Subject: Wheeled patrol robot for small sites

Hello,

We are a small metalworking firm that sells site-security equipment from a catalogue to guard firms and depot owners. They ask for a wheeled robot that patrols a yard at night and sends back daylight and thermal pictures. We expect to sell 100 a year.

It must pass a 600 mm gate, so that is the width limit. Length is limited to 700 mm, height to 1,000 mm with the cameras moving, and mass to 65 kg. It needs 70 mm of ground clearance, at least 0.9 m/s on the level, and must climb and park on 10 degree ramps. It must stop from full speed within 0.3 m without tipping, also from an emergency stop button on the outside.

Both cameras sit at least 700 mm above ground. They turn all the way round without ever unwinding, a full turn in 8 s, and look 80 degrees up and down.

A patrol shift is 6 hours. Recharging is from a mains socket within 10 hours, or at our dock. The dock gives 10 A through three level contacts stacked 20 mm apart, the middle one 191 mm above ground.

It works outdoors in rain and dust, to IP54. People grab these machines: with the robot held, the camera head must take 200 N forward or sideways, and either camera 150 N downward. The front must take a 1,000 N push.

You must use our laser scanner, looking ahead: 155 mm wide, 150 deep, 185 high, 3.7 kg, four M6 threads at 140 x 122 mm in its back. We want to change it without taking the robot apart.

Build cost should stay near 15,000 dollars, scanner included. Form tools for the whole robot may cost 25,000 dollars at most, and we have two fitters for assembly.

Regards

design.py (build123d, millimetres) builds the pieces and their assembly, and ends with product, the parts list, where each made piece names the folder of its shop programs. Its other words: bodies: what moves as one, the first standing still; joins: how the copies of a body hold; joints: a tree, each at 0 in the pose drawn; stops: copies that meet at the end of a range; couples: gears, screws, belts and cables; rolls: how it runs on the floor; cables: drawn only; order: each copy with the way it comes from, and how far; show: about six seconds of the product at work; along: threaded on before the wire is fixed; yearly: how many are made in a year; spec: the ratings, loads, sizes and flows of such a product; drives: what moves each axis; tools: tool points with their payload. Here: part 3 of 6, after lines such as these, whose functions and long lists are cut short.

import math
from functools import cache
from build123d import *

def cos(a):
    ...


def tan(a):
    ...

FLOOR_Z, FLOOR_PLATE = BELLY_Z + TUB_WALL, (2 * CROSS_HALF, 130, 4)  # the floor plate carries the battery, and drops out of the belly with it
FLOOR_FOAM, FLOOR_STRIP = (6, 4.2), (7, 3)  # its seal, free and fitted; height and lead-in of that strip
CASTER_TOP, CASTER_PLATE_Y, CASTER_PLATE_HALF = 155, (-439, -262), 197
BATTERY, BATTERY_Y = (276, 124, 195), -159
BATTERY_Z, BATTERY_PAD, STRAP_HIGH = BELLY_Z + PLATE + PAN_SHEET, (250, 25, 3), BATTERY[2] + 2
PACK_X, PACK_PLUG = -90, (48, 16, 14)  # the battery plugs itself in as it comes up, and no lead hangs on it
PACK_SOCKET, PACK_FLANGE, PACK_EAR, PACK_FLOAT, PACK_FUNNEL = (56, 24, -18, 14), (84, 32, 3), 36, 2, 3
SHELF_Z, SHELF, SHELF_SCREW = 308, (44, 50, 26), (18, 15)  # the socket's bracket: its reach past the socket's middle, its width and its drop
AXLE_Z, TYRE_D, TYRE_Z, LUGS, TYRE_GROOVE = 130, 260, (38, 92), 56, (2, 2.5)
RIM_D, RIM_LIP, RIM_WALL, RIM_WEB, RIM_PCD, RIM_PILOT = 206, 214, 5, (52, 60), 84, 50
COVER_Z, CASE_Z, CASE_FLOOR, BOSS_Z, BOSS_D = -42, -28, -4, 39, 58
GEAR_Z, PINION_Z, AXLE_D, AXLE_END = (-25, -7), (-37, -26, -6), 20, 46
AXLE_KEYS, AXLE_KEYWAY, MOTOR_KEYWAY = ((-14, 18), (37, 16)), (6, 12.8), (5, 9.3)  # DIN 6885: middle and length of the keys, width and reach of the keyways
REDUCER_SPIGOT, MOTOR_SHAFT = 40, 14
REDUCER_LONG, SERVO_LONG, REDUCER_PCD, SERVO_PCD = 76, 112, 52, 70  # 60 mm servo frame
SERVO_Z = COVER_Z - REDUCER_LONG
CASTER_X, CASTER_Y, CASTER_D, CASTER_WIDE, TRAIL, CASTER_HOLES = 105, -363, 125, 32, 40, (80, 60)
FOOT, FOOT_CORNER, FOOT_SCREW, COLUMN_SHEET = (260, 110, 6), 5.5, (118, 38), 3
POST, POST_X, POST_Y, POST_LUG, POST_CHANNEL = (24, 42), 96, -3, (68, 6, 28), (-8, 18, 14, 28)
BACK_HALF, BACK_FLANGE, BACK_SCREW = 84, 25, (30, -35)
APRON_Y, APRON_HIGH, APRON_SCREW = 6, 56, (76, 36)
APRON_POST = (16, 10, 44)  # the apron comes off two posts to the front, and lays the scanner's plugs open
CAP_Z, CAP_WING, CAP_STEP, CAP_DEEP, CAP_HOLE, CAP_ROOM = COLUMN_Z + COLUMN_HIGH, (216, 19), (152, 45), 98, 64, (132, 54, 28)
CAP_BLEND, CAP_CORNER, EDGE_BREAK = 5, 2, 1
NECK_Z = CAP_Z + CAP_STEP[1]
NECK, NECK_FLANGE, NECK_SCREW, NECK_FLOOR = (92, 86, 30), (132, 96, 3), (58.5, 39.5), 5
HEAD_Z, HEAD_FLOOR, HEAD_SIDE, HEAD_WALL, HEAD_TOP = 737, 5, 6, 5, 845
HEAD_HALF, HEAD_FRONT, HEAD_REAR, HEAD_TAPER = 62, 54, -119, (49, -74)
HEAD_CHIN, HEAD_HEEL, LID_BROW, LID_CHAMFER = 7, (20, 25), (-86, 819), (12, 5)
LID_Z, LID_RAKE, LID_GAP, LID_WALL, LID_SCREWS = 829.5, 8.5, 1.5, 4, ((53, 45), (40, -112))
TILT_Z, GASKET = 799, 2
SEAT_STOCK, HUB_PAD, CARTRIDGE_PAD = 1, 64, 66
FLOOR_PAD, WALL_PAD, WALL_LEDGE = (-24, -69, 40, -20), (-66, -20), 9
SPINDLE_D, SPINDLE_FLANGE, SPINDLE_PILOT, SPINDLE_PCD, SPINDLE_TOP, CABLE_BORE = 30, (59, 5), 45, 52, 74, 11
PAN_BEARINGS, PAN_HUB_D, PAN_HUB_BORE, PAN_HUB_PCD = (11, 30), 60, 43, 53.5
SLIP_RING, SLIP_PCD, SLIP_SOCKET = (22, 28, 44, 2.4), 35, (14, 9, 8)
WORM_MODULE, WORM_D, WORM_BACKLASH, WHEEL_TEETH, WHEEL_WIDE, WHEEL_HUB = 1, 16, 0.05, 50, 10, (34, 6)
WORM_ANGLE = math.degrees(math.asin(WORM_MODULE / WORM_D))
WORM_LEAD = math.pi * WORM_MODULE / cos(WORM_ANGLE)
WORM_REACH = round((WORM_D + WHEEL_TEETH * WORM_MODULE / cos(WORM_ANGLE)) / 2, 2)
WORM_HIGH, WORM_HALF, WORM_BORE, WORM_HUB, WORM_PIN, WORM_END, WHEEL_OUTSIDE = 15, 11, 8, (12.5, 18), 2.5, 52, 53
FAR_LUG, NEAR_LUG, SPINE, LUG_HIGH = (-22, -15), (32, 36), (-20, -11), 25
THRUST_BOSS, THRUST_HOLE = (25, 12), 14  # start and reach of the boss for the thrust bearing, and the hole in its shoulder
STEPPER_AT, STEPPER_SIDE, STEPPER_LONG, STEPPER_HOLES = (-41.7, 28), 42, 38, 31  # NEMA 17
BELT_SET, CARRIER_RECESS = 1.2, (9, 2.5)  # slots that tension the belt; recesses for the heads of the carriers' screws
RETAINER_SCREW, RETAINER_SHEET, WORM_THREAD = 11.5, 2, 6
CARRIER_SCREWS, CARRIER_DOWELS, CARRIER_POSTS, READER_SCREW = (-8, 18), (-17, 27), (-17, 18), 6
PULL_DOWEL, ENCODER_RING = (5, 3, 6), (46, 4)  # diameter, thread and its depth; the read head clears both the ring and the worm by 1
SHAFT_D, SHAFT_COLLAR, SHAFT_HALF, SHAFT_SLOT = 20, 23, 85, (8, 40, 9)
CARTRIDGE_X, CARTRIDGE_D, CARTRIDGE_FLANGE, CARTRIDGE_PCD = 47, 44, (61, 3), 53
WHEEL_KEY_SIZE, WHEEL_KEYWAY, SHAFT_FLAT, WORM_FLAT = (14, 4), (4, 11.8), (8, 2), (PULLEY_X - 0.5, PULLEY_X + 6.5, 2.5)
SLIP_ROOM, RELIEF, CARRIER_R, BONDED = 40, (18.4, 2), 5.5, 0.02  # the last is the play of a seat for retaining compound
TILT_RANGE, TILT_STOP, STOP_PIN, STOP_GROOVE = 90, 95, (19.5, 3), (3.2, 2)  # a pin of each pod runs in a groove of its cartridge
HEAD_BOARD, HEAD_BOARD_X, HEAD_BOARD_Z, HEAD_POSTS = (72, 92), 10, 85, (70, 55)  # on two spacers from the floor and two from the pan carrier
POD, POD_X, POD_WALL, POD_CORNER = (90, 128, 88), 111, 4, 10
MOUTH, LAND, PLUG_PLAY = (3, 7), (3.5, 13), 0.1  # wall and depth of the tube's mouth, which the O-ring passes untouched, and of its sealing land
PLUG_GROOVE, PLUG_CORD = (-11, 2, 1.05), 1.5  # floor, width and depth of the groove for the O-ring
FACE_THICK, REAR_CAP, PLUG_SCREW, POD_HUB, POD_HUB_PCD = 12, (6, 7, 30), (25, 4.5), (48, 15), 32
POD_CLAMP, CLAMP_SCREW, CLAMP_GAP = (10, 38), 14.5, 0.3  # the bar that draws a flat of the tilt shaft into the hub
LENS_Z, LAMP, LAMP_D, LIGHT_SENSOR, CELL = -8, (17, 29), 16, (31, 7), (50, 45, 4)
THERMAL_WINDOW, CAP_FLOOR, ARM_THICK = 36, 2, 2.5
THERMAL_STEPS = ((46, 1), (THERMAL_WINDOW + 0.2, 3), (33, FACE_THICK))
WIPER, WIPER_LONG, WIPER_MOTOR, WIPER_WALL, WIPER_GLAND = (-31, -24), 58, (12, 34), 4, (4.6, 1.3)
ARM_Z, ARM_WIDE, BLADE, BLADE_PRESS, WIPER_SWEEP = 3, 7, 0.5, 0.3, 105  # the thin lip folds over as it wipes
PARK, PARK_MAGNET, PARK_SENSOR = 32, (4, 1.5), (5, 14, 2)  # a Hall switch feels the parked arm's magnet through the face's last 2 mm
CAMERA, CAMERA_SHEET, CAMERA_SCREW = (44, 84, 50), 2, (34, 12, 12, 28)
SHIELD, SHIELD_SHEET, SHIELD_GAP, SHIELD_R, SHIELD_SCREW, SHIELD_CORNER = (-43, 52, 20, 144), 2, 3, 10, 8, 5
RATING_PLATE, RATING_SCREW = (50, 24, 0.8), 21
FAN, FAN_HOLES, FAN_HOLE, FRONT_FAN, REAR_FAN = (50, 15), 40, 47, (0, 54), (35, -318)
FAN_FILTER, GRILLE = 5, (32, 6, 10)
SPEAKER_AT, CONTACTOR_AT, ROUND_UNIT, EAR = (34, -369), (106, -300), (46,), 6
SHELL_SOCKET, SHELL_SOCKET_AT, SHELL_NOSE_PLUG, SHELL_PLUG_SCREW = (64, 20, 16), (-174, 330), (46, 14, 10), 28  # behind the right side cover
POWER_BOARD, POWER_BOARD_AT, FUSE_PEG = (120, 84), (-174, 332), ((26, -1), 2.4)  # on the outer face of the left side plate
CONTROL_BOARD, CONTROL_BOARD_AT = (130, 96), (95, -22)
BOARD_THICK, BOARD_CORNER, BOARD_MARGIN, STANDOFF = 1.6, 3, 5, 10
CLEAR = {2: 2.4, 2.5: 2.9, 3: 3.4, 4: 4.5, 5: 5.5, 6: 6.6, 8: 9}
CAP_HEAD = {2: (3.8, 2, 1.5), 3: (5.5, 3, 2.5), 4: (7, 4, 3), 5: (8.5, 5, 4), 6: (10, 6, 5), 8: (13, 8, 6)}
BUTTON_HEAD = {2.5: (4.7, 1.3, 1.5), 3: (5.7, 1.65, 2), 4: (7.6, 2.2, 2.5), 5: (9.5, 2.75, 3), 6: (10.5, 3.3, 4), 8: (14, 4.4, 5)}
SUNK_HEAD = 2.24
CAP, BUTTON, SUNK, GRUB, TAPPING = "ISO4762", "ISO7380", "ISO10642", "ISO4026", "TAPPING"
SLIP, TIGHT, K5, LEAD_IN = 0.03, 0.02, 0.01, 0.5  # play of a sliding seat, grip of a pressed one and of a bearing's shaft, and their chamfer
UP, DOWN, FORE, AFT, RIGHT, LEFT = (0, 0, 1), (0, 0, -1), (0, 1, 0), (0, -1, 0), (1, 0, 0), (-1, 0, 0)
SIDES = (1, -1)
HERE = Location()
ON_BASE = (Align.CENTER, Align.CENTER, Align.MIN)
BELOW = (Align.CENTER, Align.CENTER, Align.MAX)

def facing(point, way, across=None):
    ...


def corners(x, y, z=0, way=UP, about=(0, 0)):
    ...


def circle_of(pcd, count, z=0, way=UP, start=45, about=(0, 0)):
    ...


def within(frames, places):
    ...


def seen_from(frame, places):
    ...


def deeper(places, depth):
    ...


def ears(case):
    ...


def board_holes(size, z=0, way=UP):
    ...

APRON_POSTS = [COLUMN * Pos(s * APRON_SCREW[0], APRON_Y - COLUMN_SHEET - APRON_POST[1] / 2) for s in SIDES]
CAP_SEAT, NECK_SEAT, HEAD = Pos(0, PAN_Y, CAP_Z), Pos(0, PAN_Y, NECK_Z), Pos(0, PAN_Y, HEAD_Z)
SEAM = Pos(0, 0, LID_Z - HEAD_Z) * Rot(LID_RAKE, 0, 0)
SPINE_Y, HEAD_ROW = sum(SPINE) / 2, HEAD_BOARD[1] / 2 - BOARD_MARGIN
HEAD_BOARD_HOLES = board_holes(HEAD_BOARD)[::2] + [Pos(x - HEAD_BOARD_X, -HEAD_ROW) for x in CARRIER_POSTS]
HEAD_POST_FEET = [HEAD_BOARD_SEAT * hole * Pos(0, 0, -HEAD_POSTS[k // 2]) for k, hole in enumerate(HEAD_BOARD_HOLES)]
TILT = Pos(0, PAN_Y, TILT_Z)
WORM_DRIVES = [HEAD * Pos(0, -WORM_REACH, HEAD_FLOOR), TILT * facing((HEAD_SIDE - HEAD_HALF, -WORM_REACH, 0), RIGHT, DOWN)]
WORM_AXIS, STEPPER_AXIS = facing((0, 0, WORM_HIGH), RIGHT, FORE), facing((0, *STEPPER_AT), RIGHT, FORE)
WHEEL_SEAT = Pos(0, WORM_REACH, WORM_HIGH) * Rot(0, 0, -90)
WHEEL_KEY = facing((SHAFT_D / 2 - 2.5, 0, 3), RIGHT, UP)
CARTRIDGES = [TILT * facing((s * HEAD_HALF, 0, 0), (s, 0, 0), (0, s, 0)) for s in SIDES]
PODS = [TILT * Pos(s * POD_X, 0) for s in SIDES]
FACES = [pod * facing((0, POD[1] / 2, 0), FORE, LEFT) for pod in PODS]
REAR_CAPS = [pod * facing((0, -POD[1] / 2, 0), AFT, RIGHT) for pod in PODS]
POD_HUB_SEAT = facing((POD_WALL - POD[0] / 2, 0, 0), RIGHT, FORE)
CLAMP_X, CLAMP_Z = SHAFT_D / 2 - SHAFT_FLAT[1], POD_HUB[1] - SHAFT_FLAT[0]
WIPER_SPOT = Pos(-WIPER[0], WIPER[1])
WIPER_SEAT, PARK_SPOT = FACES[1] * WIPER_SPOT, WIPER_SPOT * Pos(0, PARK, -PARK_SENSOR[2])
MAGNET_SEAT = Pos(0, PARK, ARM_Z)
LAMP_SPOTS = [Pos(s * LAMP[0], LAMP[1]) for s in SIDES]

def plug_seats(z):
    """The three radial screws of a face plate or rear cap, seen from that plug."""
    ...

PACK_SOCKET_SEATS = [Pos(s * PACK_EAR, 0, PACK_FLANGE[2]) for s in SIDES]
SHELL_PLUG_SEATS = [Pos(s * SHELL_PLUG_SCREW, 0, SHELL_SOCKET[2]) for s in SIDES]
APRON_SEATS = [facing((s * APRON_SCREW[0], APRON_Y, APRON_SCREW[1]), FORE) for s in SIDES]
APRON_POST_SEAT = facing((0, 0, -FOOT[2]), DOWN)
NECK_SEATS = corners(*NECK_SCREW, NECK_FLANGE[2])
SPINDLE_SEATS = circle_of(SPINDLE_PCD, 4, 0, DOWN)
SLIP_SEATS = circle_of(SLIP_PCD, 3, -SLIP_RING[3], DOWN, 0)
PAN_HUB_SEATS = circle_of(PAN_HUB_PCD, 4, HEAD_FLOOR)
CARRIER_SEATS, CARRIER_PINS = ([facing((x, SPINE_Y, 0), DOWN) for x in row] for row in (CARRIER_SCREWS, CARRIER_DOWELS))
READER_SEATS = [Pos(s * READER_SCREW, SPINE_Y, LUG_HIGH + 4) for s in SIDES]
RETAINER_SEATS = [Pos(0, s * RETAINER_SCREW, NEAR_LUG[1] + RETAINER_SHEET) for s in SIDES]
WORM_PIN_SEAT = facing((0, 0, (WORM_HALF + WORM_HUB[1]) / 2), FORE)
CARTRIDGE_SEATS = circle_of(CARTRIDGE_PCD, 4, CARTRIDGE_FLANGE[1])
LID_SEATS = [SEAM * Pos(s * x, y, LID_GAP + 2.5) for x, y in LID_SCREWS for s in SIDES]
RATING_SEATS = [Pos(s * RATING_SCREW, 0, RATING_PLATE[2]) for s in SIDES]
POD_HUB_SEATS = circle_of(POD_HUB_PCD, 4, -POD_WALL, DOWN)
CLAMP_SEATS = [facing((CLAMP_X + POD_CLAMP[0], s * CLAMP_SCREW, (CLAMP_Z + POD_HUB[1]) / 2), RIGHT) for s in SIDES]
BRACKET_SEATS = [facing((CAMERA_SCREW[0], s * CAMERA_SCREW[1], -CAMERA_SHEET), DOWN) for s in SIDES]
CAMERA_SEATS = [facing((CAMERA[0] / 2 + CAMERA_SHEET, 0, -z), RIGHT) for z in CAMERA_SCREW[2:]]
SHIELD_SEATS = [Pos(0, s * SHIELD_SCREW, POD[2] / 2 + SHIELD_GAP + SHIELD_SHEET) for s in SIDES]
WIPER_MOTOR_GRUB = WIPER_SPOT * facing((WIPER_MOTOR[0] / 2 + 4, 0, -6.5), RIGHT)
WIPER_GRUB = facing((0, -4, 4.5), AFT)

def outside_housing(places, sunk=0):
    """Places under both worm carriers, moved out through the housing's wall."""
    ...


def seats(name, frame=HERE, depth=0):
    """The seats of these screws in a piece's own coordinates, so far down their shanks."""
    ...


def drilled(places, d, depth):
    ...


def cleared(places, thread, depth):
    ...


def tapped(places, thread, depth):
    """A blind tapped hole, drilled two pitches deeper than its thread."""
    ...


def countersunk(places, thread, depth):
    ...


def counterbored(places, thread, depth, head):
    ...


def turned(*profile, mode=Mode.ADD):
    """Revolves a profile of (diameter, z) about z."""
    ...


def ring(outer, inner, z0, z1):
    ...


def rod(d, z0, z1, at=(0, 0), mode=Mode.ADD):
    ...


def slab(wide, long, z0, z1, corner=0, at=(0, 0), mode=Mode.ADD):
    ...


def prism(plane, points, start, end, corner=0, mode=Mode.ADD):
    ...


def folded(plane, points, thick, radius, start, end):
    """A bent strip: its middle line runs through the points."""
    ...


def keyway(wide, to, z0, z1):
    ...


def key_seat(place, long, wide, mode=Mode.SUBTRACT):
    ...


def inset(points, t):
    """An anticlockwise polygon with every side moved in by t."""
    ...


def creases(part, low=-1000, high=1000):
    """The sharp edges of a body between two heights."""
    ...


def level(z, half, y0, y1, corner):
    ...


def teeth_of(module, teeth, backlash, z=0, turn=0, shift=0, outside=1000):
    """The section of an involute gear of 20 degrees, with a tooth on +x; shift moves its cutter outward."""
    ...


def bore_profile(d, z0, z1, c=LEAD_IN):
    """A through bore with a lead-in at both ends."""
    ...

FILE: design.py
@cache
def make_apron():
    with BuildPart() as apron:
        slab(2 * BACK_HALF - 0.6, COLUMN_SHEET, 0, APRON_HIGH, at=(0, APRON_Y - COLUMN_SHEET / 2))
        cleared(APRON_SEATS, 4, COLUMN_SHEET)
    return apron.part


@cache
def make_apron_post():
    wide, thick, high = APRON_POST
    with BuildPart() as post:
        slab(wide, thick, 0, high)
        tapped(deeper([APRON_POST_SEAT], FOOT[2]), 4, 12)
        drilled(seats("Apron screw", APRON_POSTS[0], COLUMN_SHEET)[:1], 4, thick)
    return post.part


@cache
def make_column_cap():
    with BuildPart() as cap:
        slab(CAP_WING[0], CAP_DEEP, 0, CAP_WING[1], CAP_CORNER)
        slab(CAP_STEP[0], CAP_DEEP, CAP_WING[1], CAP_STEP[1])
        fillet(cap.edges().filter_by(Axis.Y).group_by(Axis.Z)[1].sort_by(Axis.X)[1:3], CAP_BLEND)
        chamfer(cap.faces().sort_by(Axis.Z)[-1].edges(), EDGE_BREAK)
        slab(2 * (POST_X + 2), POST_CHANNEL[1], 0, POST_CHANNEL[2], 7, (0, POST_Y + POST_CHANNEL[0]), Mode.SUBTRACT)  # cable way
        slab(*CAP_ROOM[:2], 0, CAP_ROOM[2], 12, mode=Mode.SUBTRACT)
        rod(CAP_HOLE, 0, CAP_STEP[1], mode=Mode.SUBTRACT)
        tapped(seats("Neck screw", CAP_SEAT, NECK_FLANGE[2]), 6, 12)
        tapped(seats("Lug screw", CAP_SEAT, POST_LUG[1]), 4, 12)
        counterbored(seats("Back plate screw", CAP_SEAT), 3, 27, CAP_STEP[1] - 27)
    return cap.part


# ---------------------------------------------------------------- head
@cache
def make_neck():
    c, top = LEAD_IN, NECK[2]
    with BuildPart() as neck:
        slab(*NECK_FLANGE[:2], 0, NECK_FLANGE[2], 3)
        slab(*NECK[:2], NECK_FLANGE[2], top, 4)
        chamfer(neck.faces().sort_by(Axis.Z)[-1].edges(), EDGE_BREAK)
        turned((0, 0), (SPINDLE_PILOT, 0), (SPINDLE_PILOT, NECK_FLOOR), (64, NECK_FLOOR), (64, top - 8), (75, top - 8), (75, top - c),
               (75 + 2 * c, top), (0, top), mode=Mode.SUBTRACT)  # seat of the 60 x 75 seal
        cleared(NECK_SEATS, 6, NECK_FLANGE[2])
        cleared(SPINDLE_SEATS, 4, NECK_FLOOR)
    return neck.part


WHEEL_Z = HEAD_Z + HEAD_FLOOR + WORM_HIGH - NECK_Z  # middle of the pan wheel, above the neck's foot
NUT_Z = WHEEL_Z + WHEEL_WIDE / 2 + WHEEL_HUB[1]


def spindle_key_seat():
    return NECK_SEAT.inverse() * WORM_DRIVES[0] * WHEEL_SEAT * WHEEL_KEY


@cache
def make_pan_spindle():
    c, (flange, thick), step, pilot = LEAD_IN, SPINDLE_FLANGE, WHEEL_Z - WHEEL_WIDE / 2 - 0.5, SPINDLE_PILOT - SLIP
    with BuildPart() as spindle:
        turned((0, 0), (pilot - 2 * c, 0), (pilot, c), (pilot, NECK_FLOOR), (flange - 2 * c, NECK_FLOOR), (flange, NECK_FLOOR + c),
               (flange, NECK_FLOOR + thick), (35, NECK_FLOOR + thick), (35, PAN_BEARINGS[0]),
               (SPINDLE_D, PAN_BEARINGS[0]), (SPINDLE_D, step - c), (SPINDLE_D - 2 * c, step), (SHAFT_D - SLIP, step),
               (SHAFT_D - SLIP, NUT_Z - RELIEF[1]), (RELIEF[0], NUT_Z - RELIEF[1]), (RELIEF[0], NUT_Z - 0.2),
               (SHAFT_D, NUT_Z - 0.2), (SHAFT_D, SPINDLE_TOP - 0.7), (SHAFT_D - 1.4, SPINDLE_TOP), (0, SPINDLE_TOP))  # M20 x 1 for the GUK lock nut
        turned((0, 0), (SLIP_RING[0] + 0.2, 0), (SLIP_RING[0] + 0.2, SLIP_ROOM), (CABLE_BORE, SLIP_ROOM), (CABLE_BORE, SPINDLE_TOP - 1),
               (CABLE_BORE + 2, SPINDLE_TOP), (0, SPINDLE_TOP), mode=Mode.SUBTRACT)
        key_seat(spindle_key_seat(), *WHEEL_KEY_SIZE)
        drilled(deeper(SPINDLE_SEATS, NECK_FLOOR), 4, thick)
        tapped(deeper(SLIP_SEATS, SLIP_RING[3]), 3, 4.5)
    return spindle.part


@cache
def make_pan_hub():
    c, low, top = LEAD_IN, PAN_BEARINGS[0], HEAD_Z - NECK_Z
    with BuildPart() as hub:
        turned((47 + 2 * c, low), (PAN_HUB_D - 2, low), (PAN_HUB_D, low + 2), (PAN_HUB_D, top), (47 + 2 * c, top), (47, top - c),
               (47, PAN_BEARINGS[1]),  # seats of two 6906 bearings
               (PAN_HUB_BORE, PAN_BEARINGS[1]), (PAN_HUB_BORE, low + 9), (47, low + 9), (47, low + c))
        tapped(seats("Pan hub screw", NECK_SEAT, HEAD_FLOOR), 3, 8.5)
    return hub.part


@cache
def make_pan_spacer():
    long = PAN_BEARINGS[1] - PAN_BEARINGS[0] - 9
    with BuildPart() as spacer:
        rod(35, 0, long)
        turned(*bore_profile(SPINDLE_D + 0.1, 0, long, 0.3), mode=Mode.SUBTRACT)
    return spacer.part


@cache
def head_form(side, wall, floor, roof):
    """Housing and lid as one body, with its sides, walls, floor and roof moved in so far."""
    top, (taper_x, taper_y), half = HEAD_TOP - HEAD_Z - roof, HEAD_TAPER, HEAD_HALF - side
    plan = inset([(-taper_x, HEAD_REAR), (taper_x, HEAD_REAR), (HEAD_HALF, taper_y), (HEAD_HALF, HEAD_FRONT), (-HEAD_HALF, HEAD_FRONT),
                  (-HEAD_HALF, taper_y)], wall)
    plan = [(max(-half, min(half, x)), y) for x, y in plan]
    rear, front, brow = HEAD_REAR - 4, HEAD_FRONT + 4, (HEAD_TOP - LID_BROW[1]) / (LID_BROW[0] - HEAD_REAR)
    flank = inset([(HEAD_REAR + HEAD_HEEL[0], 0), (HEAD_FRONT - HEAD_CHIN, 0), (front + 20, HEAD_CHIN + 24), (front + 20, 200), (rear - 20, 200),
                   (rear - 20, HEAD_HEEL[1] * (1 + 24 / HEAD_HEEL[0]))], floor)
    crown = inset([(rear - 20, -50), (front + 20, -50), (front + 20, HEAD_TOP - HEAD_Z), (LID_BROW[0], HEAD_TOP - HEAD_Z),
                   (rear - 20, LID_BROW[1] - HEAD_Z - 24 * brow)], roof)
    wide, drop = HEAD_HALF + LID_CHAMFER[0], HEAD_TOP - HEAD_Z - 2 * LID_CHAMFER[1]
    across = [(HEAD_CHIN - HEAD_HALF, 0), (HEAD_HALF - HEAD_CHIN, 0), (wide, HEAD_CHIN + LID_CHAMFER[0]), (wide, drop),
              (HEAD_HALF - LID_CHAMFER[0], HEAD_TOP - HEAD_Z),
              (LID_CHAMFER[0] - HEAD_HALF, HEAD_TOP - HEAD_Z), (-wide, drop), (-wide, HEAD_CHIN + LID_CHAMFER[0])]
    with BuildPart() as form:
        prism(Plane.XY, plan, floor, top, 4 if wall else 5)
        prism(Plane.YZ, flank, -80, 80, mode=Mode.INTERSECT)
        prism(Plane.YZ, crown, -80, 80, mode=Mode.INTERSECT)
        prism(Plane.XZ, inset(across, roof), -80, 140, mode=Mode.INTERSECT)
    return form.part


@cache
def head_room():
    """The hollow of housing and lid, less the four posts for the lid's screws."""
    with BuildPart() as room:
        add(head_form(HEAD_SIDE, HEAD_WALL, HEAD_FLOOR, LID_WALL))
        for seat in LID_SEATS:
            x, y, _ = seat.position
            slab(20, 20, 0, 120, 6, (x + math.copysign(4.5, x), y + math.copysign(4.5, y)), Mode.SUBTRACT)
        fillet(creases(room.part), 1.5)
    return room.part


@cache
def housing_casting():
    with BuildPart() as casting:
        add(head_form(0, 0, 0, 0))
        add(head_room(), mode=Mode.SUBTRACT)
        split(bisect_by=Plane(SEAM), keep=Keep.BOTTOM)
        with Locations(*HEAD_POST_FEET[:2]):
            Cylinder(4, HEAD_BOARD_Z - HEAD_POSTS[0] - 2, align=BELOW)
        roots = casting.edges(Select.LAST).filter_by(GeomType.CIRCLE).filter_by(lambda edge: abs(edge.radius - 4) < 0.01).group_by(Axis.Z)[0]
        fillet(roots, 1.5)
        slab(2 * SEAT_STOCK, WALL_PAD[1] - WALL_PAD[0], HEAD_FLOOR, WALL_LEDGE, at=(HEAD_SIDE - HEAD_HALF, sum(WALL_PAD) / 2))  # foot of the wall's pad
    return casting.part


@cache
def make_head_housing():
    with BuildPart() as housing:
        add(housing_casting())
        rod(47, 0, HEAD_FLOOR, mode=Mode.SUBTRACT)  # pilots on the upper 6906 bearing
        drilled(seen_from(HEAD, CARTRIDGES), CARTRIDGE_D, HEAD_SIDE)
        countersunk(PAN_HUB_SEATS, 3, HEAD_FLOOR)
        recess, deep = CARRIER_RECESS
        cleared(seats("Carrier screw", HEAD), 4, HEAD_SIDE - deep)
        drilled(seats("Carrier screw", HEAD, -deep), recess, deep)
        drilled(seen_from(HEAD, outside_housing(CARRIER_PINS)), PULL_DOWEL[0], HEAD_SIDE)
        tapped(HEAD_POST_FEET[:2], 3, 7)
        drilled(seats("Cartridge screw", HEAD, CARTRIDGE_FLANGE[1]), 3, HEAD_SIDE)
        tapped(deeper(LID_SEATS, LID_GAP + 2.5), 3, 8.5)
    return housing.part


@cache
def lid_casting():
    with BuildPart() as casting:
        add(head_form(0, 0, 0, 0))
        add(head_room(), mode=Mode.SUBTRACT)
        split(bisect_by=Plane(SEAM).offset(LID_GAP), keep=Keep.TOP)
    return casting.part


@cache
def make_head_lid():
    with BuildPart() as lid:
        add(lid_casting())
        counterbored(LID_SEATS, 3, 2.5, 12)
        drilled(seats("Rating plate screw", HEAD, RATING_PLATE[2]), 2.5, LID_WALL + 0.2)
    return lid.part


@cache
def make_lid_gasket():
    rim = SEAM.inverse() * section(housing_casting(), Plane(SEAM).offset(-0.01))
    with BuildPart() as gasket:
        extrude(Pos(0, 0, 0.01) * rim, GASKET, dir=UP)
        drilled(seen_from(SEAM, LID_SEATS), CLEAR[3], 5)
    return gasket.part


@cache
def make_rating_plate():
    with BuildPart() as plate:
        slab(*RATING_PLATE[:2], 0, RATING_PLATE[2], 3)
        cleared(RATING_SEATS, 2.5, RATING_PLATE[2])
    return plate.part


@cache
def make_worm_carrier():
    (y, z), half, thick, r = STEPPER_AT, STEPPER_SIDE / 2, NEAR_LUG[1] - NEAR_LUG[0], CARRIER_R
    (start, reach), high, (_, thrust_d, thrust_wide, _) = THRUST_BOSS, 2 * WORM_HIGH, BEARINGS["30/6"]
    cheek = [(reach, 0), (reach, high), (y + half, high), (y + half, z + half), (y - half, z + half), (y - half, z - half), (y + 4, z - half),
             (y + 10, 0)]
    with BuildPart() as carrier:
        prism(Plane.YZ, cheek, *NEAR_LUG, 3)
        with BuildSketch(Plane.YZ.offset(start)) as boss:
            Polygon((SPINE[0], 0), (reach, 0), (reach, high), (SPINE[0], high), align=None)
            fillet(boss.vertices().group_by(Axis.X)[-1], 3)
        extrude(boss.sketch, NEAR_LUG[0] - start, dir=RIGHT)
        with BuildSketch() as plan:
            Polygon((FAR_LUG[0], SPINE[0]), (start, SPINE[0]), (start, 9.5), (FAR_LUG[0], 9.5), align=None)
            with Locations(((FAR_LUG[1] + start) / 2, SPINE[1] + 20)):
                RectangleRounded(start - FAR_LUG[1], 40, r, mode=Mode.SUBTRACT)
        extrude(plan.sketch, LUG_HIGH)
        drilled([WORM_AXIS * Pos(0, 0, NEAR_LUG[1])], thrust_d, thrust_wide)  # the 30/6 bearing is held both ways, between shoulder and retainer
        drilled([WORM_AXIS * Pos(0, 0, NEAR_LUG[1])], THRUST_HOLE, NEAR_LUG[1] - start + r)
        drilled([WORM_AXIS * Pos(0, 0, start)], BEARINGS["686"][1], start - FAR_LUG[0])  # the 686 bearing floats
        drilled([STEPPER_AXIS * Pos(0, 0, NEAR_LUG[1])], 22.3 + BELT_SET, thick)
        with BuildSketch(Plane.YZ.offset(NEAR_LUG[0])) as slots:
            with Locations(STEPPER_AT), GridLocations(STEPPER_HOLES, STEPPER_HOLES, 2, 2):
                SlotCenterToCenter(BELT_SET, CLEAR[3])
        extrude(slots.sketch, thick, mode=Mode.SUBTRACT)
        tapped(within([WORM_AXIS], deeper(RETAINER_SEATS, RETAINER_SHEET)), 3, 7)
        tapped(CARRIER_SEATS, 4, 9)
        drilled(CARRIER_PINS, PULL_DOWEL[0], 8)
        tapped(deeper(READER_SEATS, 4) + [Pos(x, SPINE_Y, LUG_HIGH) for x in CARRIER_POSTS], 3, 7.5)
    return carrier.part


@cache
def make_bearing_retainer():
    with BuildPart() as retainer:
        with BuildSketch(Plane.XY.offset(NEAR_LUG[1])):
            RectangleRounded(2 * THRUST_BOSS[1] - 1, 2 * WORM_HIGH - 0.4, 8)
            Circle(THRUST_HOLE / 2 - 0.5, mode=Mode.SUBTRACT)
        extrude(amount=RETAINER_SHEET)
        cleared(RETAINER_SEATS, 3, RETAINER_SHEET)
    return retainer.part


TIP_SEAT, THRUST_SEAT = FAR_LUG[0] + 1, NEAR_LUG[1] - 9
WORM_JOURNAL, WORM_JOURNALS = 6 + K5 / 2, ((TIP_SEAT, TIP_SEAT + 5), (THRUST_SEAT, NEAR_LUG[1]))


@cache
def make_worm_shaft():
    c, seat, shoulder, d = 0.3, WORM_BORE - BONDED, WORM_JOURNALS[0][1], WORM_JOURNAL
    with BuildPart() as shaft:
        turned((0, TIP_SEAT), (6 - 2 * c, TIP_SEAT), (d, TIP_SEAT + c), (d, shoulder), (seat - 2 * c, shoulder), (seat, shoulder + c),
               (seat, WORM_HUB[1]), (9, WORM_HUB[1]), (9, THRUST_SEAT), (d, THRUST_SEAT), (d, NEAR_LUG[1]), (6 - K5, NEAR_LUG[1] + 1),
               (6 - K5, WORM_END - c), (6 - 2 * c, WORM_END), (0, WORM_END))
        slab(2, 8, *WORM_FLAT[:2], at=(WORM_FLAT[2] + 1, 0), mode=Mode.SUBTRACT)
        drilled(deeper([WORM_PIN_SEAT], -WORM_BORE), WORM_PIN, 2 * WORM_BORE)
        tapped([Pos(0, 0, WORM_END)], 3, WORM_THREAD)
    return shaft.part


SHAFT_SEAT = TILT * facing((0, 0, 0), RIGHT, FORE)
SHAFT_SHOULDER = HEAD_SIDE - HEAD_HALF + WORM_HIGH + WHEEL_WIDE / 2 + WHEEL_HUB[1]


def shaft_key_seat():
    return SHAFT_SEAT.inverse() * WORM_DRIVES[1] * WHEEL_SEAT * WHEEL_KEY


@cache
def make_tilt_shaft():
    c, d, seat, (long, deep) = LEAD_IN, SHAFT_D - BONDED, CARTRIDGE_X + BEARINGS["6904"][2], SHAFT_FLAT
    with BuildPart() as shaft:  # the right bearing is pressed on at the bench; the wheel and the left bearing slide on, and are bonded
        turned((0, -SHAFT_HALF), (d - 2 * c, -SHAFT_HALF), (d, 1.5 - SHAFT_HALF), (d, SHAFT_SHOULDER), (SHAFT_COLLAR, SHAFT_SHOULDER),
               (SHAFT_COLLAR, CARTRIDGE_X), (SHAFT_D + K5, CARTRIDGE_X), (SHAFT_D + K5, seat), (d, seat + 1), (d, SHAFT_HALF - 1.5),
               (d - 2 * c, SHAFT_HALF), (0, SHAFT_HALF))
        turned(*bore_profile(CABLE_BORE, -SHAFT_HALF, SHAFT_HALF, 1), mode=Mode.SUBTRACT)
        key_seat(shaft_key_seat(), *WHEEL_KEY_SIZE)
        key_seat(facing((3, 0, SHAFT_SLOT[0]), RIGHT, UP), *SHAFT_SLOT[1:])
        with Locations(*[(s * SHAFT_D / 2, 0, s * (SHAFT_HALF - long / 2)) for s in SIDES]):
            Box(2 * deep, SHAFT_D, long, mode=Mode.SUBTRACT)
    return shaft.part


def stop_groove():
    """The groove in a cartridge's flange, whose ends stop the tilt."""
    (radius, d), wide = STOP_PIN, STOP_GROOVE[0]
    half = TILT_STOP - math.degrees((wide - d) / 2 / radius)
    with BuildSketch(Plane.XY.offset(CARTRIDGE_FLANGE[1])) as slot:
        with BuildLine(mode=Mode.PRIVATE) as middle:
            CenterArc((0, 0), radius, -90 - half, 2 * half)
        SlotArc(middle.edge(), wide)
    return slot.sketch


@cache
def make_bearing_cartridge():
    c, inner, (flange, thick) = LEAD_IN, CARTRIDGE_X - HEAD_HALF, CARTRIDGE_FLANGE
    with BuildPart() as cartridge:
        turned((37 + 2 * c, inner), (CARTRIDGE_D - SLIP - 2 * c, inner), (CARTRIDGE_D - SLIP, inner + c), (CARTRIDGE_D - SLIP, 0), (flange, 0),
               (flange, thick),
               (32 + 2 * c, thick), (32, thick - c), (32, inner + 9), (37 - TIGHT, inner + 9), (37 - TIGHT, inner + c))  # 6904 bearing and 20 x 32 seal
        extrude(stop_groove(), STOP_GROOVE[1], dir=DOWN, mode=Mode.SUBTRACT)
        countersunk(CARTRIDGE_SEATS, 3, thick)
    return cartridge.part


# ---------------------------------------------------------------- pods
def pod_section(wall, z):
    """The pod's outline so far in from its skin, across the tube."""
    return level(z, POD[0] / 2 - wall, wall - POD[2] / 2, POD[2] / 2 - wall, POD_CORNER - wall)


@cache
def make_pod_tube():
    lead_in = (LAND[0] - MOUTH[0]) / tan(30)
    with BuildPart() as mouth:
        loft([pod_section(wall, -depth) for wall, depth in ((MOUTH[0], 0), MOUTH, (LAND[0], MOUTH[1] + lead_in), LAND)], ruled=True)
    with BuildPart() as tube:
        with BuildSketch(Plane.XZ):
            RectangleRounded(POD[0], POD[2], POD_CORNER)
            RectangleRounded(POD[0] - 2 * POD_WALL, POD[2] - 2 * POD_WALL, POD_CORNER - POD_WALL, mode=Mode.SUBTRACT)
        extrude(amount=POD[1] / 2, both=True)
        with Locations(*seen_from(PODS[0], [FACES[0], REAR_CAPS[0]])):
            add(mouth.part, mode=Mode.SUBTRACT)
        drilled([POD_HUB_SEAT], SHAFT_D + 0.2, POD_WALL)
        drilled([POD_HUB_SEAT * Pos(0, -STOP_PIN[0])], STOP_PIN[1], POD_WALL)
        countersunk(within([POD_HUB_SEAT], POD_HUB_SEATS) + seats("Face screw", PODS[0])[:3] + seats("Rear cap screw", PODS[0])[:3], 3, POD_WALL)
        drilled(deeper(SHIELD_SEATS, SHIELD_GAP + SHIELD_SHEET), 3, POD_WALL)
    return tube.part


@cache
def make_pod_hub():
    d, long = POD_HUB
    with BuildPart() as hub:
        turned((22.4, 0), (d, 0), (d, long), (SHAFT_D + 1, long), (SHAFT_D, long - 0.5), (SHAFT_D, 2), (22.4, 2))  # gland of a 20 x 1.5 O-ring
        slab(d, d, CLAMP_Z, long, at=(CLAMP_X - CLAMP_GAP + d / 2, 0), mode=Mode.SUBTRACT)
        tapped(deeper(POD_HUB_SEATS, POD_WALL), 3, 7.5)
        tapped(deeper(CLAMP_SEATS, POD_CLAMP[0] + CLAMP_GAP), 4, 11)
        drilled([facing((0, -STOP_PIN[0], 0), DOWN)], STOP_PIN[1], 6)
    return hub.part


@cache
def make_pod_clamp():
    thick, long = POD_CLAMP
    with BuildPart() as bar:
        slab(thick, long, CLAMP_Z, POD_HUB[1], at=(CLAMP_X + thick / 2, 0))
        cleared(CLAMP_SEATS, 4, thick)
    return bar.part


PLUG_STEP = MOUTH[1] - 0.2


def plug_body():
    """What a face plate or rear cap has inside the tube."""
    floor, wide, deep = PLUG_GROOVE
    extrude(pod_section(MOUTH[0] + PLUG_PLAY, 0), PLUG_STEP, dir=DOWN)
    extrude(pod_section(LAND[0] + PLUG_PLAY, -PLUG_STEP), FACE_THICK - PLUG_STEP, dir=DOWN)
    extrude(pod_section(0, floor) - pod_section(LAND[0] + PLUG_PLAY + deep, floor), wide, dir=UP, mode=Mode.SUBTRACT)
    tapped(deeper(plug_seats(-PLUG_SCREW[1]), MOUTH[0] + PLUG_PLAY), 3, 6)


@cache
def make_rear_cap():
    with BuildPart() as cap:
        thick, bevel, slope = REAR_CAP
        slab(POD[0], POD[2], 0, thick, POD_CORNER)
        back = cap.faces().sort_by(Axis.Z)[-1]
        chamfer(back.edges(), bevel, bevel * tan(slope), reference=back)
        plug_body()
        slab(POD[0] - 16, POD[2] - 26, -FACE_THICK, CAP_FLOOR, 8, mode=Mode.SUBTRACT)
    return cap.part


def face_blank(camera):
    plug_body()
    tapped(within([Pos(0, LENS_Z, -FACE_THICK) * Rot(0, 0, camera)], deeper(BRACKET_SEATS, CAMERA_SHEET)), 3, 7)


@cache
def make_thermal_face():
    with BuildPart() as face:
        face_blank(0)
        for d, depth in THERMAL_STEPS:
            drilled([Pos(0, LENS_Z)], d, depth)
        drilled([Pos(0, LIGHT_SENSOR[0] - 4)], LIGHT_SENSOR[1], FACE_THICK)
    return face.part


@cache
def make_daylight_face():
    with BuildPart() as face:
        face_blank(180)
        for d, depth in ((CELL[0], CELL[2]), (CELL[1] - 3, FACE_THICK)):
            drilled([Pos(0, LENS_Z)], d, depth)
        drilled(LAMP_SPOTS, LAMP_D, 9)
        drilled(LAMP_SPOTS, 10, FACE_THICK)
        drilled([WIPER_SPOT], 3.2, FACE_THICK)
        drilled(deeper([WIPER_SPOT], WIPER_WALL), WIPER_MOTOR[0], FACE_THICK - WIPER_WALL)
        drilled(deeper([WIPER_SPOT], WIPER_WALL - WIPER_GLAND[1]), *WIPER_GLAND)  # gland of a 3 x 1 O-ring
        drilled(deeper([WIPER_MOTOR_GRUB], -2), 3, 7)
        drilled([PARK_SPOT], PARK_SENSOR[0] + 0.1, FACE_THICK)
    return face.part


@cache
def make_window_cell():
    outer, glass, deep = CELL
    with BuildPart() as cell:
        turned((glass - 3, -deep), (outer - 0.6, -deep), (outer - 0.05, 0.3 - deep), (outer - 0.05, 0), (glass + 0.1, 0), (glass + 0.1, -2),
               (glass - 3, -2))
    return cell.part


CAMERA_BRACKET_LINE = [(CAMERA_SCREW[0] + 6, -CAMERA_SHEET / 2), ((CAMERA[0] + CAMERA_SHEET) / 2, -CAMERA_SHEET / 2),
                       ((CAMERA[0] + CAMERA_SHEET) / 2, -CAMERA_SCREW[3] - 6)]


@cache
def make_camera_bracket():
    with BuildPart() as bracket:
        folded(Plane.XZ, CAMERA_BRACKET_LINE, CAMERA_SHEET, CAMERA_SHEET, -CAMERA_SCREW[1] - 6, CAMERA_SCREW[1] + 6)
        cleared(BRACKET_SEATS + CAMERA_SEATS, 3, CAMERA_SHEET)
    return bracket.part


SHIELD_TOP = POD[2] / 2 + SHIELD_GAP + SHIELD_SHEET / 2
SHIELD_LINE = [(SHIELD[0], SHIELD_TOP), (SHIELD[1] - SHIELD_SHEET / 2, SHIELD_TOP), (SHIELD[1] - SHIELD_SHEET / 2, SHIELD[2])]


@cache
def make_sun_shield():
    with BuildPart() as shield:
        folded(Plane.XZ, SHIELD_LINE, SHIELD_SHEET, SHIELD_R, -SHIELD[3] / 2, SHIELD[3] / 2)
        fillet(shield.edges().filter_by(Axis.Z).group_by(Axis.X)[0] + shield.edges().filter_by(Axis.X).group_by(Axis.Z)[0], SHIELD_CORNER)
        cleared(SHIELD_SEATS, 3, SHIELD_SHEET)
    return shield.part


@cache
def make_wiper_arm():
    with BuildPart() as arm:
        with BuildSketch(Plane.XY.offset(ARM_Z)):
            SlotCenterPoint((0, WIPER_LONG / 2 - 2), (0, WIPER_LONG - 4), ARM_WIDE)
        extrude(amount=ARM_THICK)
        rod(10, 1.5, 7.5)
        rod(3, 1.5, 7.5, mode=Mode.SUBTRACT)
        drilled(deeper([WIPER_GRUB], -2), 2, 6)
        drilled(deeper([MAGNET_SEAT], -PARK_MAGNET[1]), PARK_MAGNET[0] + 0.1, PARK_MAGNET[1])
    return arm.part


@cache
def make_wiper_blade():
    with BuildPart() as blade:
        slab(BLADE, WIPER_LONG - 8, -BLADE_PRESS, ARM_Z + ARM_THICK, at=(-(ARM_WIDE + BLADE) / 2, WIPER_LONG / 2 + 3))
    return blade.part


def board(size, holes=None, pegs=()):
    with BuildPart() as bare:
        slab(*size, 0, BOARD_THICK, BOARD_CORNER)
        drilled(deeper(holes or board_holes(size), -BOARD_THICK), 3.2, BOARD_THICK)
        for at, d in pegs:
            rod(d, 0, BOARD_THICK, at, Mode.SUBTRACT)
    return bare.part


@cache
def make_power_board():
    return board(POWER_BOARD, pegs=[FUSE_PEG])


@cache
def make_control_board():
    return board(CONTROL_BOARD)


@cache
def make_head_board():
    return board(HEAD_BOARD, HEAD_BOARD_HOLES)


# ---------------------------------------------------------------- bought parts
def hex_prism(flats, z0, z1, mode=Mode.ADD):
    with BuildSketch(Plane.XY.offset(z0)) as hexagon:
        RegularPolygon(flats / 2, 6, major_radius=False)
    extrude(hexagon.sketch, z1 - z0, mode=mode)


@cache
def make_screw(standard, d, long):
    tip = [(0, -long), (0.78 * d, -long), (d, 0.12 * d - long)]
    with BuildPart() as screw:
        if standard == CAP:
            head, high, key = CAP_HEAD[d]
            turned(*tip, (d, 0), (head, 0), (head, 0.9 * high), (0.9 * head, high), (0, high))
            hex_prism(key, 0.45 * high, high, Mode.SUBTRACT)
        elif standard == BUTTON:
            head, high, key = BUTTON_HEAD[d]
            with BuildSketch(Plane.XZ):
                with BuildLine():
                    Polyline((0.22 * head, high), (0, high), *[(x / 2, z) for x, z in tip], (d / 2, 0), (head / 2, 0), (head / 2, 0.15 * high))
                    RadiusArc((head / 2, 0.15 * high), (0.22 * head, high), -0.6 * head)
                make_face()
            revolve(axis=Axis.Z)
            hex_prism(key, 0.4 * high, high, Mode.SUBTRACT)
        elif standard == SUNK:
            turned(*tip, (d, (1 - SUNK_HEAD) * d / 2), (SUNK_HEAD * d, 0), (0, 0))
            hex_prism(BUTTON_HEAD[d][2], -0.44 * d, 0, Mode.SUBTRACT)
        elif standard == GRUB:
            turned(*tip, (d, 0), (0, 0))
            hex_prism(d / 2, -0.4 * long, 0, Mode.SUBTRACT)
        else:
            turned((0, -long), (0.6, -long), (d, 2.3 - long), (d, 0), (5.5, 0), (5.5, 1.3), (3.6, 2.4), (0, 2.4))
    return screw.part


# Ball bearings: bore, outside, width and the outside of the inner ring
BEARINGS = {"6204": (20, 47, 14, 28.6), "6002": (15, 32, 9, 20.4), "6906": (30, 47, 9, 35.2), "6904": (20, 37, 9, 25.2), "30/6": (6, 17, 9, 9.4),
            "686": (6, 13, 5, 8.2)}


@cache
def make_ring(outer, inner, high):
    with BuildPart() as plain:
        ring(outer, inner, 0, high)
    return plain.part


def ball_track(size, play):
    """Where the balls, drawn as one with the outer ring, run in the inner ring's groove."""
    bore, _, wide, land = BEARINGS[size]
    ring(land + 0.2, land - (land - bore) / 3 + play, 0.35 * wide + play / 2, 0.65 * wide - play / 2)

@cache
def make_inner_ring(size):
    bore, _, wide, land = BEARINGS[size]
    with BuildPart() as track:
        ball_track(size, 0)
    with BuildPart() as inner:
        ring(land, bore, 0, wide)
        add(track.part, mode=Mode.SUBTRACT)
    return inner.part


@cache
def make_outer_ring(size):
    bore, outside, wide, land = BEARINGS[size]
    race = outside - (land - bore) * 0.8
    with BuildPart() as outer:
        turned((land + 0.1, 0.3), (race, 0.3), (race, 0), (outside, 0), (outside, wide), (race, wide), (race, wide - 0.3), (land + 0.1, wide - 0.3))
        ball_track(size, 0.1)
    return outer.part


@cache
def make_lip_seal(shaft, outside, wide):
    with BuildPart() as seal:
        turned((outside + 0.2, 0), (outside + 0.2, wide), (shaft + 1, wide), (shaft - 0.3, 2), (shaft - 0.3, 1), (shaft + 3, 1),
               (shaft + 3, wide - 2), (outside - 3, wide - 2), (outside - 3, 0))
    return seal.part


@cache
def make_o_ring(d, cord):
    with BuildPart() as seal:
        Torus(d / 2, cord / 2)
    return seal.part


@cache
def make_plug_ring():
    floor, wide, deep = PLUG_GROOVE
    path = pod_section(LAND[0] + (PLUG_PLAY + deep) / 2, floor + wide / 2).outer_wire()
    with BuildPart() as seal:
        with BuildSketch(Plane(path @ 0, z_dir=path % 0)):
            Circle(PLUG_CORD / 2)
        sweep(path=path)
    return seal.part


@cache
def make_foam_frame(wide, long, corner, strip, high):
    """A foam strip laid round an outline."""
    with BuildPart() as frame:
        slab(wide + 2 * strip, long + 2 * strip, 0, high, corner + strip)
        slab(wide, long, 0, high, corner, mode=Mode.SUBTRACT)
    return frame.part


@cache
def make_floor_seal():
    high, lead_in = FLOOR_STRIP
    with BuildPart() as seal:
        add(make_foam_frame(*FLOOR_PLATE, FLOOR_FOAM[0], high))
        chamfer(seal.faces().sort_by(Axis.Z)[-1].outer_wire().edges(), lead_in)
    return seal.part


@cache
def make_pad(wide, long, high):
    with BuildPart() as pad:
        slab(wide, long, 0, high)
    return pad.part


@cache
def make_fan_filter():
    with BuildPart() as cassette:
        slab(FAN[0], FAN[0], -FAN_FILTER, 0, 4)
        rod(FAN_HOLE, -1.5, 0, mode=Mode.SUBTRACT)
        cleared(corners(FAN_HOLES / 2, FAN_HOLES / 2), 3, FAN_FILTER)
    return cassette.part


@cache
def make_key(long, wide):
    with BuildPart() as key:
        key_seat(HERE, long, wide, Mode.ADD)
    return key.part


@cache
def make_dowel(d=4):
    with BuildPart() as dowel:
        turned((0, 0), (0.8 * d, 0), (d, 0.1 * d), (d, 12 - 0.1 * d), (0.8 * d, 12), (0, 12))
    return dowel.part


@cache
def make_pull_dowel():
    d, thread, deep = PULL_DOWEL
    with BuildPart() as dowel:
        add(make_dowel(d + 0.01))  # ground to m6
        drilled([Pos(0, 0, 12)], thread, deep)
    return dowel.part


WORM_ROOT, WORM_TIP = WORM_D - 2.5 * WORM_MODULE, WORM_D + 2 * WORM_MODULE


@cache
def make_worm():
    hub, end = WORM_HUB
    gap = [(d / 2, s * (WORM_LEAD / 4 + (d - WORM_D) / 2 * tan(20))) for d,
           s in ((WORM_ROOT, -1), (WORM_TIP + 0.6, -1), (WORM_TIP + 0.6, 1), (WORM_ROOT, 1))]
    with BuildPart() as turn:
        with BuildLine():
            Helix(WORM_LEAD, WORM_LEAD, WORM_D / 2)
        with BuildSketch(Plane.XZ):
            Polygon(*gap, align=None)
        sweep(is_frenet=True)
    with BuildPart() as worm:
        turned((0, -WORM_HALF), (WORM_ROOT - 0.5, -WORM_HALF), (WORM_TIP, 2 - WORM_HALF), (WORM_TIP, WORM_HALF - 2), (WORM_ROOT - 0.5, WORM_HALF),
               (hub, WORM_HALF), (hub, end), (0, end))
        for k in range(-4, 4):
            add(turn.part.moved(Pos(0, 0, k * WORM_LEAD)), mode=Mode.SUBTRACT)
        turned(*bore_profile(WORM_BORE, -WORM_HALF, end, 0.3), mode=Mode.SUBTRACT)
        drilled(deeper([WORM_PIN_SEAT], -hub), WORM_PIN, 2 * hub)
    return worm.part


@cache
def make_worm_wheel():
    module, half, r = WORM_MODULE / cos(WORM_ANGLE), WHEEL_WIDE / 2, WORM_D / 2

    def throat(z):
        """The teeth wrap round the worm, and are crowned toward their ends."""
        twist = math.degrees(r * math.atan(z / r) * tan(WORM_ANGLE) / (WORM_REACH - r))
        return teeth_of(module, WHEEL_TEETH, WORM_BACKLASH + 0.006 * z * z, z, twist, math.hypot(r, z) - r, WHEEL_OUTSIDE)

    with BuildPart() as wheel:
        loft([throat(half * k / 2) for k in range(-2, 3)], ruled=True)
        rod(WHEEL_HUB[0], half, half + WHEEL_HUB[1])
        turned(*bore_profile(SHAFT_D, -half, half + WHEEL_HUB[1], 0.3), mode=Mode.SUBTRACT)
        keyway(*WHEEL_KEYWAY, -half, half + WHEEL_HUB[1])
    return wheel.part


@cache
def make_insert():
    with BuildPart() as insert:
        ring(4, 3, -4, 0)
    return insert.part


@cache
def make_panel_nut(thread, flats, high):
    with BuildPart() as nut:
        hex_prism(flats, -high, 0)
        rod(thread, -high, 0, mode=Mode.SUBTRACT)
    return nut.part


@cache
def make_inlet_nut():
    with BuildPart() as nut:
        hex_prism(5.5, 0, 2.4)
        turned((0, 2.4), (5.2, 2.4), (4.4, 4), (0, 4))
        rod(3, 0, 4, mode=Mode.SUBTRACT)
    return nut.part


@cache
def make_earth_nut():
    with BuildPart() as nut:
        hex_prism(7, 0, 3.2)
        rod(4, 0, 3.2, mode=Mode.SUBTRACT)
    return nut.part


@cache
def make_lock_nut():
    with BuildPart() as nut:
        turned((SHAFT_D, 0), (32, 0), (32, 5), (27, 5), (27, 8), (SHAFT_D, 8))
        with PolarLocations(16, 4):
            Box(4, 4, 5, align=ON_BASE, mode=Mode.SUBTRACT)
    return nut.part


@cache
def make_standoff(thread, flats, long, stud):
    with BuildPart() as standoff:
        hex_prism(flats, -long, 0)
        rod(thread, -long - stud, -long)
        rod(thread, -2.2 * thread, 0, mode=Mode.SUBTRACT)
    return standoff.part


@cache
def make_tyre():
    (z0, z1), middle, (wide, deep) = TYRE_Z, sum(TYRE_Z) / 2, TYRE_GROOVE
    crown = [(TYRE_D - 2 * sunk, middle + s * wide / 2) for s, sunk in ((-1, 0), (-1, deep), (1, deep), (1, 0))]
    with BuildPart() as tyre:
        turned((RIM_D, z0 + 1), (RIM_LIP, z0), (TYRE_D - 8, z0), (TYRE_D - 1, z0 + 3), *crown, (TYRE_D - 1, z1 - 3), (TYRE_D - 8, z1),
               (RIM_LIP + 0.4, z1), (RIM_LIP + 0.4, z1 - 3), (RIM_D, z1 - 3))
        for s in SIDES:
            with Locations((0, 0, middle + s * 16.5)), PolarLocations(TYRE_D / 2, LUGS, (1 + s) * 90 / LUGS):
                Box(8, 5.5, 27, mode=Mode.SUBTRACT)
    return tyre.part


@cache
def make_caster_top():
    with BuildPart() as top:
        slab(100, 85, CASTER_TOP - 4, CASTER_TOP, 8)
        turned((0, 132), (26, 132), (26, 135), (16, 135), (16, 145), (68, 145), (72, 148), (72, CASTER_TOP - 4), (0, CASTER_TOP - 4))
        cleared(corners(CASTER_HOLES[0] / 2, CASTER_HOLES[1] / 2, CASTER_TOP), 8, 4)
    return top.part


@cache
def make_caster_fork():
    axle, inner = CASTER_D / 2, CASTER_WIDE / 2 + 4
    with BuildPart() as fork:
        ring(72, 16.1, 135.05, 144.95)
        for x in (inner, -inner - 3):
            prism(Plane.YZ, [(26, 140), (-27, 140), (-TRAIL - 16, axle - 16), (16 - TRAIL, axle - 16), (8, 104)], x, x + 3, 0)
        fillet([e for e in fork.edges().filter_by(Axis.X) if e.center().Z < axle], 13)
        with Locations(facing((0, -TRAIL, axle), RIGHT)):
            Cylinder(5, 2 * inner + 22)
        for s in SIDES:
            with BuildSketch(Plane(facing((s * (inner + 3), -TRAIL, axle), (s, 0, 0)))):
                RegularPolygon(8, 6, major_radius=False)
            extrude(amount=6)
    return fork.part


@cache
def make_caster_wheel():
    half, hub, rim = CASTER_WIDE / 2, CASTER_WIDE / 2 + 3.9, CASTER_D - 22
    flank = [(10.1, hub), (30, hub), (34, 8), (rim - 16, 8), (rim - 10, half - 1), (rim, half - 1), (rim, 4), (rim + 4, 4)]
    with BuildPart() as wheel:
        turned(*flank, *[(d, -z) for d, z in reversed(flank)])
    return wheel.part


@cache
def make_caster_tread():
    with BuildPart() as tread:
        ring(CASTER_D, CASTER_D - 22, -CASTER_WIDE / 2, CASTER_WIDE / 2)
        fillet([e for e in tread.edges().filter_by(GeomType.CIRCLE) if e.radius > CASTER_D / 2 - 1], 7)
        rod(CASTER_D - 18, -4, 4, mode=Mode.SUBTRACT)
    return tread.part


@cache
def make_reducer_case():
    with BuildPart() as case:
        turned((0, SERVO_Z + 22), (60, SERVO_Z + 22), (60, COVER_Z), (REDUCER_SPIGOT - SLIP, COVER_Z), (REDUCER_SPIGOT - SLIP, COVER_Z + 3),
               (0, COVER_Z + 3))
        slab(60, 60, SERVO_Z, SERVO_Z + 22, 4)
        turned((0, SERVO_Z), (50, SERVO_Z), (50, SERVO_Z + 4), (36, SERVO_Z + 4), (36, COVER_Z - 14), (17.1, COVER_Z - 14), (17.1, COVER_Z + 3),
               (0, COVER_Z + 3), mode=Mode.SUBTRACT)
        drilled(circle_of(REDUCER_PCD, 4, COVER_Z), 5, 10)
        drilled(circle_of(SERVO_PCD, 4, SERVO_Z, DOWN), 4, 11)
    return case.part


@cache
def make_reducer_output():
    with BuildPart() as output:
        turned((0, COVER_Z - 30), (35.9, COVER_Z - 30), (35.9, COVER_Z - 14.05), (17, COVER_Z - 14.05), (17, PINION_Z[0]),
               (MOTOR_SHAFT - SLIP, PINION_Z[0]), (MOTOR_SHAFT - SLIP, COVER_Z + 35), (0, COVER_Z + 35))
        key_seat(facing((4, 0, COVER_Z + 20), RIGHT, UP), 22, 5, Mode.ADD)
    return output.part


@cache
def make_reducer_input():
    with BuildPart() as coupling:
        rod(35.9, SERVO_Z + 8, COVER_Z - 30.05)
        rod(14, SERVO_Z + 8, SERVO_Z + 30, mode=Mode.SUBTRACT)
        keyway(*MOTOR_KEYWAY, SERVO_Z + 8, SERVO_Z + 30)
    return coupling.part


SERVO_PORTS = [(0, -36, SERVO_Z - 40), (0, -36, SERVO_Z - 98)]


@cache
def make_servo_case():
    end = SERVO_Z - SERVO_LONG
    with BuildPart() as case:
        slab(60, 60, SERVO_Z - 56, SERVO_Z, 4)
        slab(58, 58, end + 24, SERVO_Z - 56, 4)  # brake
        slab(60, 60, end, end + 24, 4)  # encoder
        rod(50, SERVO_Z, SERVO_Z + 3)
        for x, y, z in SERVO_PORTS:
            slab(16, 8, z - 8, z + 8, 1, (x, y + 4))
        drilled(circle_of(SERVO_PCD + 8, 4, SERVO_Z - 7), 17, SERVO_LONG)
        cleared(circle_of(SERVO_PCD, 4, SERVO_Z), 4, 7)
        turned((0, end + 30), (30.1, end + 30), (30.1, SERVO_Z - 10), (14.1, SERVO_Z - 10), (14.1, SERVO_Z + 3), (0, SERVO_Z + 3), mode=Mode.SUBTRACT)
    return case.part


@cache
def make_servo_rotor():
    start = SERVO_Z - SERVO_LONG + 30.05
    with BuildPart() as rotor:
        turned((0, start), (30, start), (30, SERVO_Z - 10.05), (14, SERVO_Z - 10.05), (14, SERVO_Z + 30), (0, SERVO_Z + 30))
        key_seat(facing((4, 0, SERVO_Z + 19), RIGHT, UP), 18, 5, Mode.ADD)
    return rotor.part


@cache
def make_battery():
    with BuildPart() as battery:
        Box(*BATTERY, align=ON_BASE)
        fillet(battery.edges(), 4)
        slab(*PACK_PLUG[:2], BATTERY[2], BATTERY[2] + PACK_PLUG[2], 2, (PACK_X, 0))
        chamfer(battery.faces().sort_by(Axis.Z)[-1].edges(), 1)
    return battery.part


@cache
def make_pack_socket():
    (long, wide, mouth, top), floor = PACK_SOCKET, BATTERY_Z + BATTERY[2] + PACK_PLUG[2] + 1 - SHELF_Z
    with BuildPart() as socket:
        slab(*PACK_FLANGE[:2], 0, PACK_FLANGE[2], 3)
        slab(long, wide, mouth, top, 3)
        slab(PACK_PLUG[0] + 0.2, PACK_PLUG[1] + 0.2, mouth, floor, 2, mode=Mode.SUBTRACT)
        chamfer(socket.faces().sort_by(Axis.Z)[0].inner_wires()[0].edges(), PACK_FUNNEL)
        cleared(PACK_SOCKET_SEATS, 4, PACK_FLANGE[2])
    return socket.part


SHELL_PLUG_THREADS = 11


@cache
def make_shell_socket():
    (long, wide, high), (nose, across, deep) = SHELL_SOCKET, SHELL_NOSE_PLUG
    with BuildPart() as socket:
        slab(long + 4 * EAR, wide, 0, 2, 4)
        slab(long, wide, 0, high, 3)
        slab(nose + 0.2, across + 0.2, high - deep - 0.2, high, 2, mode=Mode.SUBTRACT)
        cleared(ears(SHELL_SOCKET), 4, 2)
        drilled(SHELL_PLUG_SEATS, 3, SHELL_PLUG_THREADS)
    return socket.part


@cache
def make_shell_plug():
    (long, wide, high), (nose, across, deep) = SHELL_SOCKET, SHELL_NOSE_PLUG
    with BuildPart() as plug:
        slab(long, wide, 0, high, 3)
        slab(nose, across, -deep, 0, 2)
        chamfer(plug.faces().sort_by(Axis.Z)[0].edges(), 1)
        cleared(SHELL_PLUG_SEATS, 3, high)
    return plug.part


SOCKET = 6


@cache
def make_unit(size, ports, fins=False, feet=0):
    """A cased module with two ears and a row of keyed sockets on its lid."""
    long, wide, high = size
    with BuildPart() as unit:
        slab(long + 4 * EAR, 20, 0, 2, 4)
        slab(long, wide, feet, high, 3)
        for x in ports:
            slab(11, 9, high, high + SOCKET, 1, (x, 0))
        if fins:
            with Locations(*[(0, s * y, high) for s in SIDES for y in range(14, wide // 2 - 4, 7)]):
                Box(long, 3.5, 8, mode=Mode.SUBTRACT)
        cleared(ears(size), 4, 2)
    return unit.part
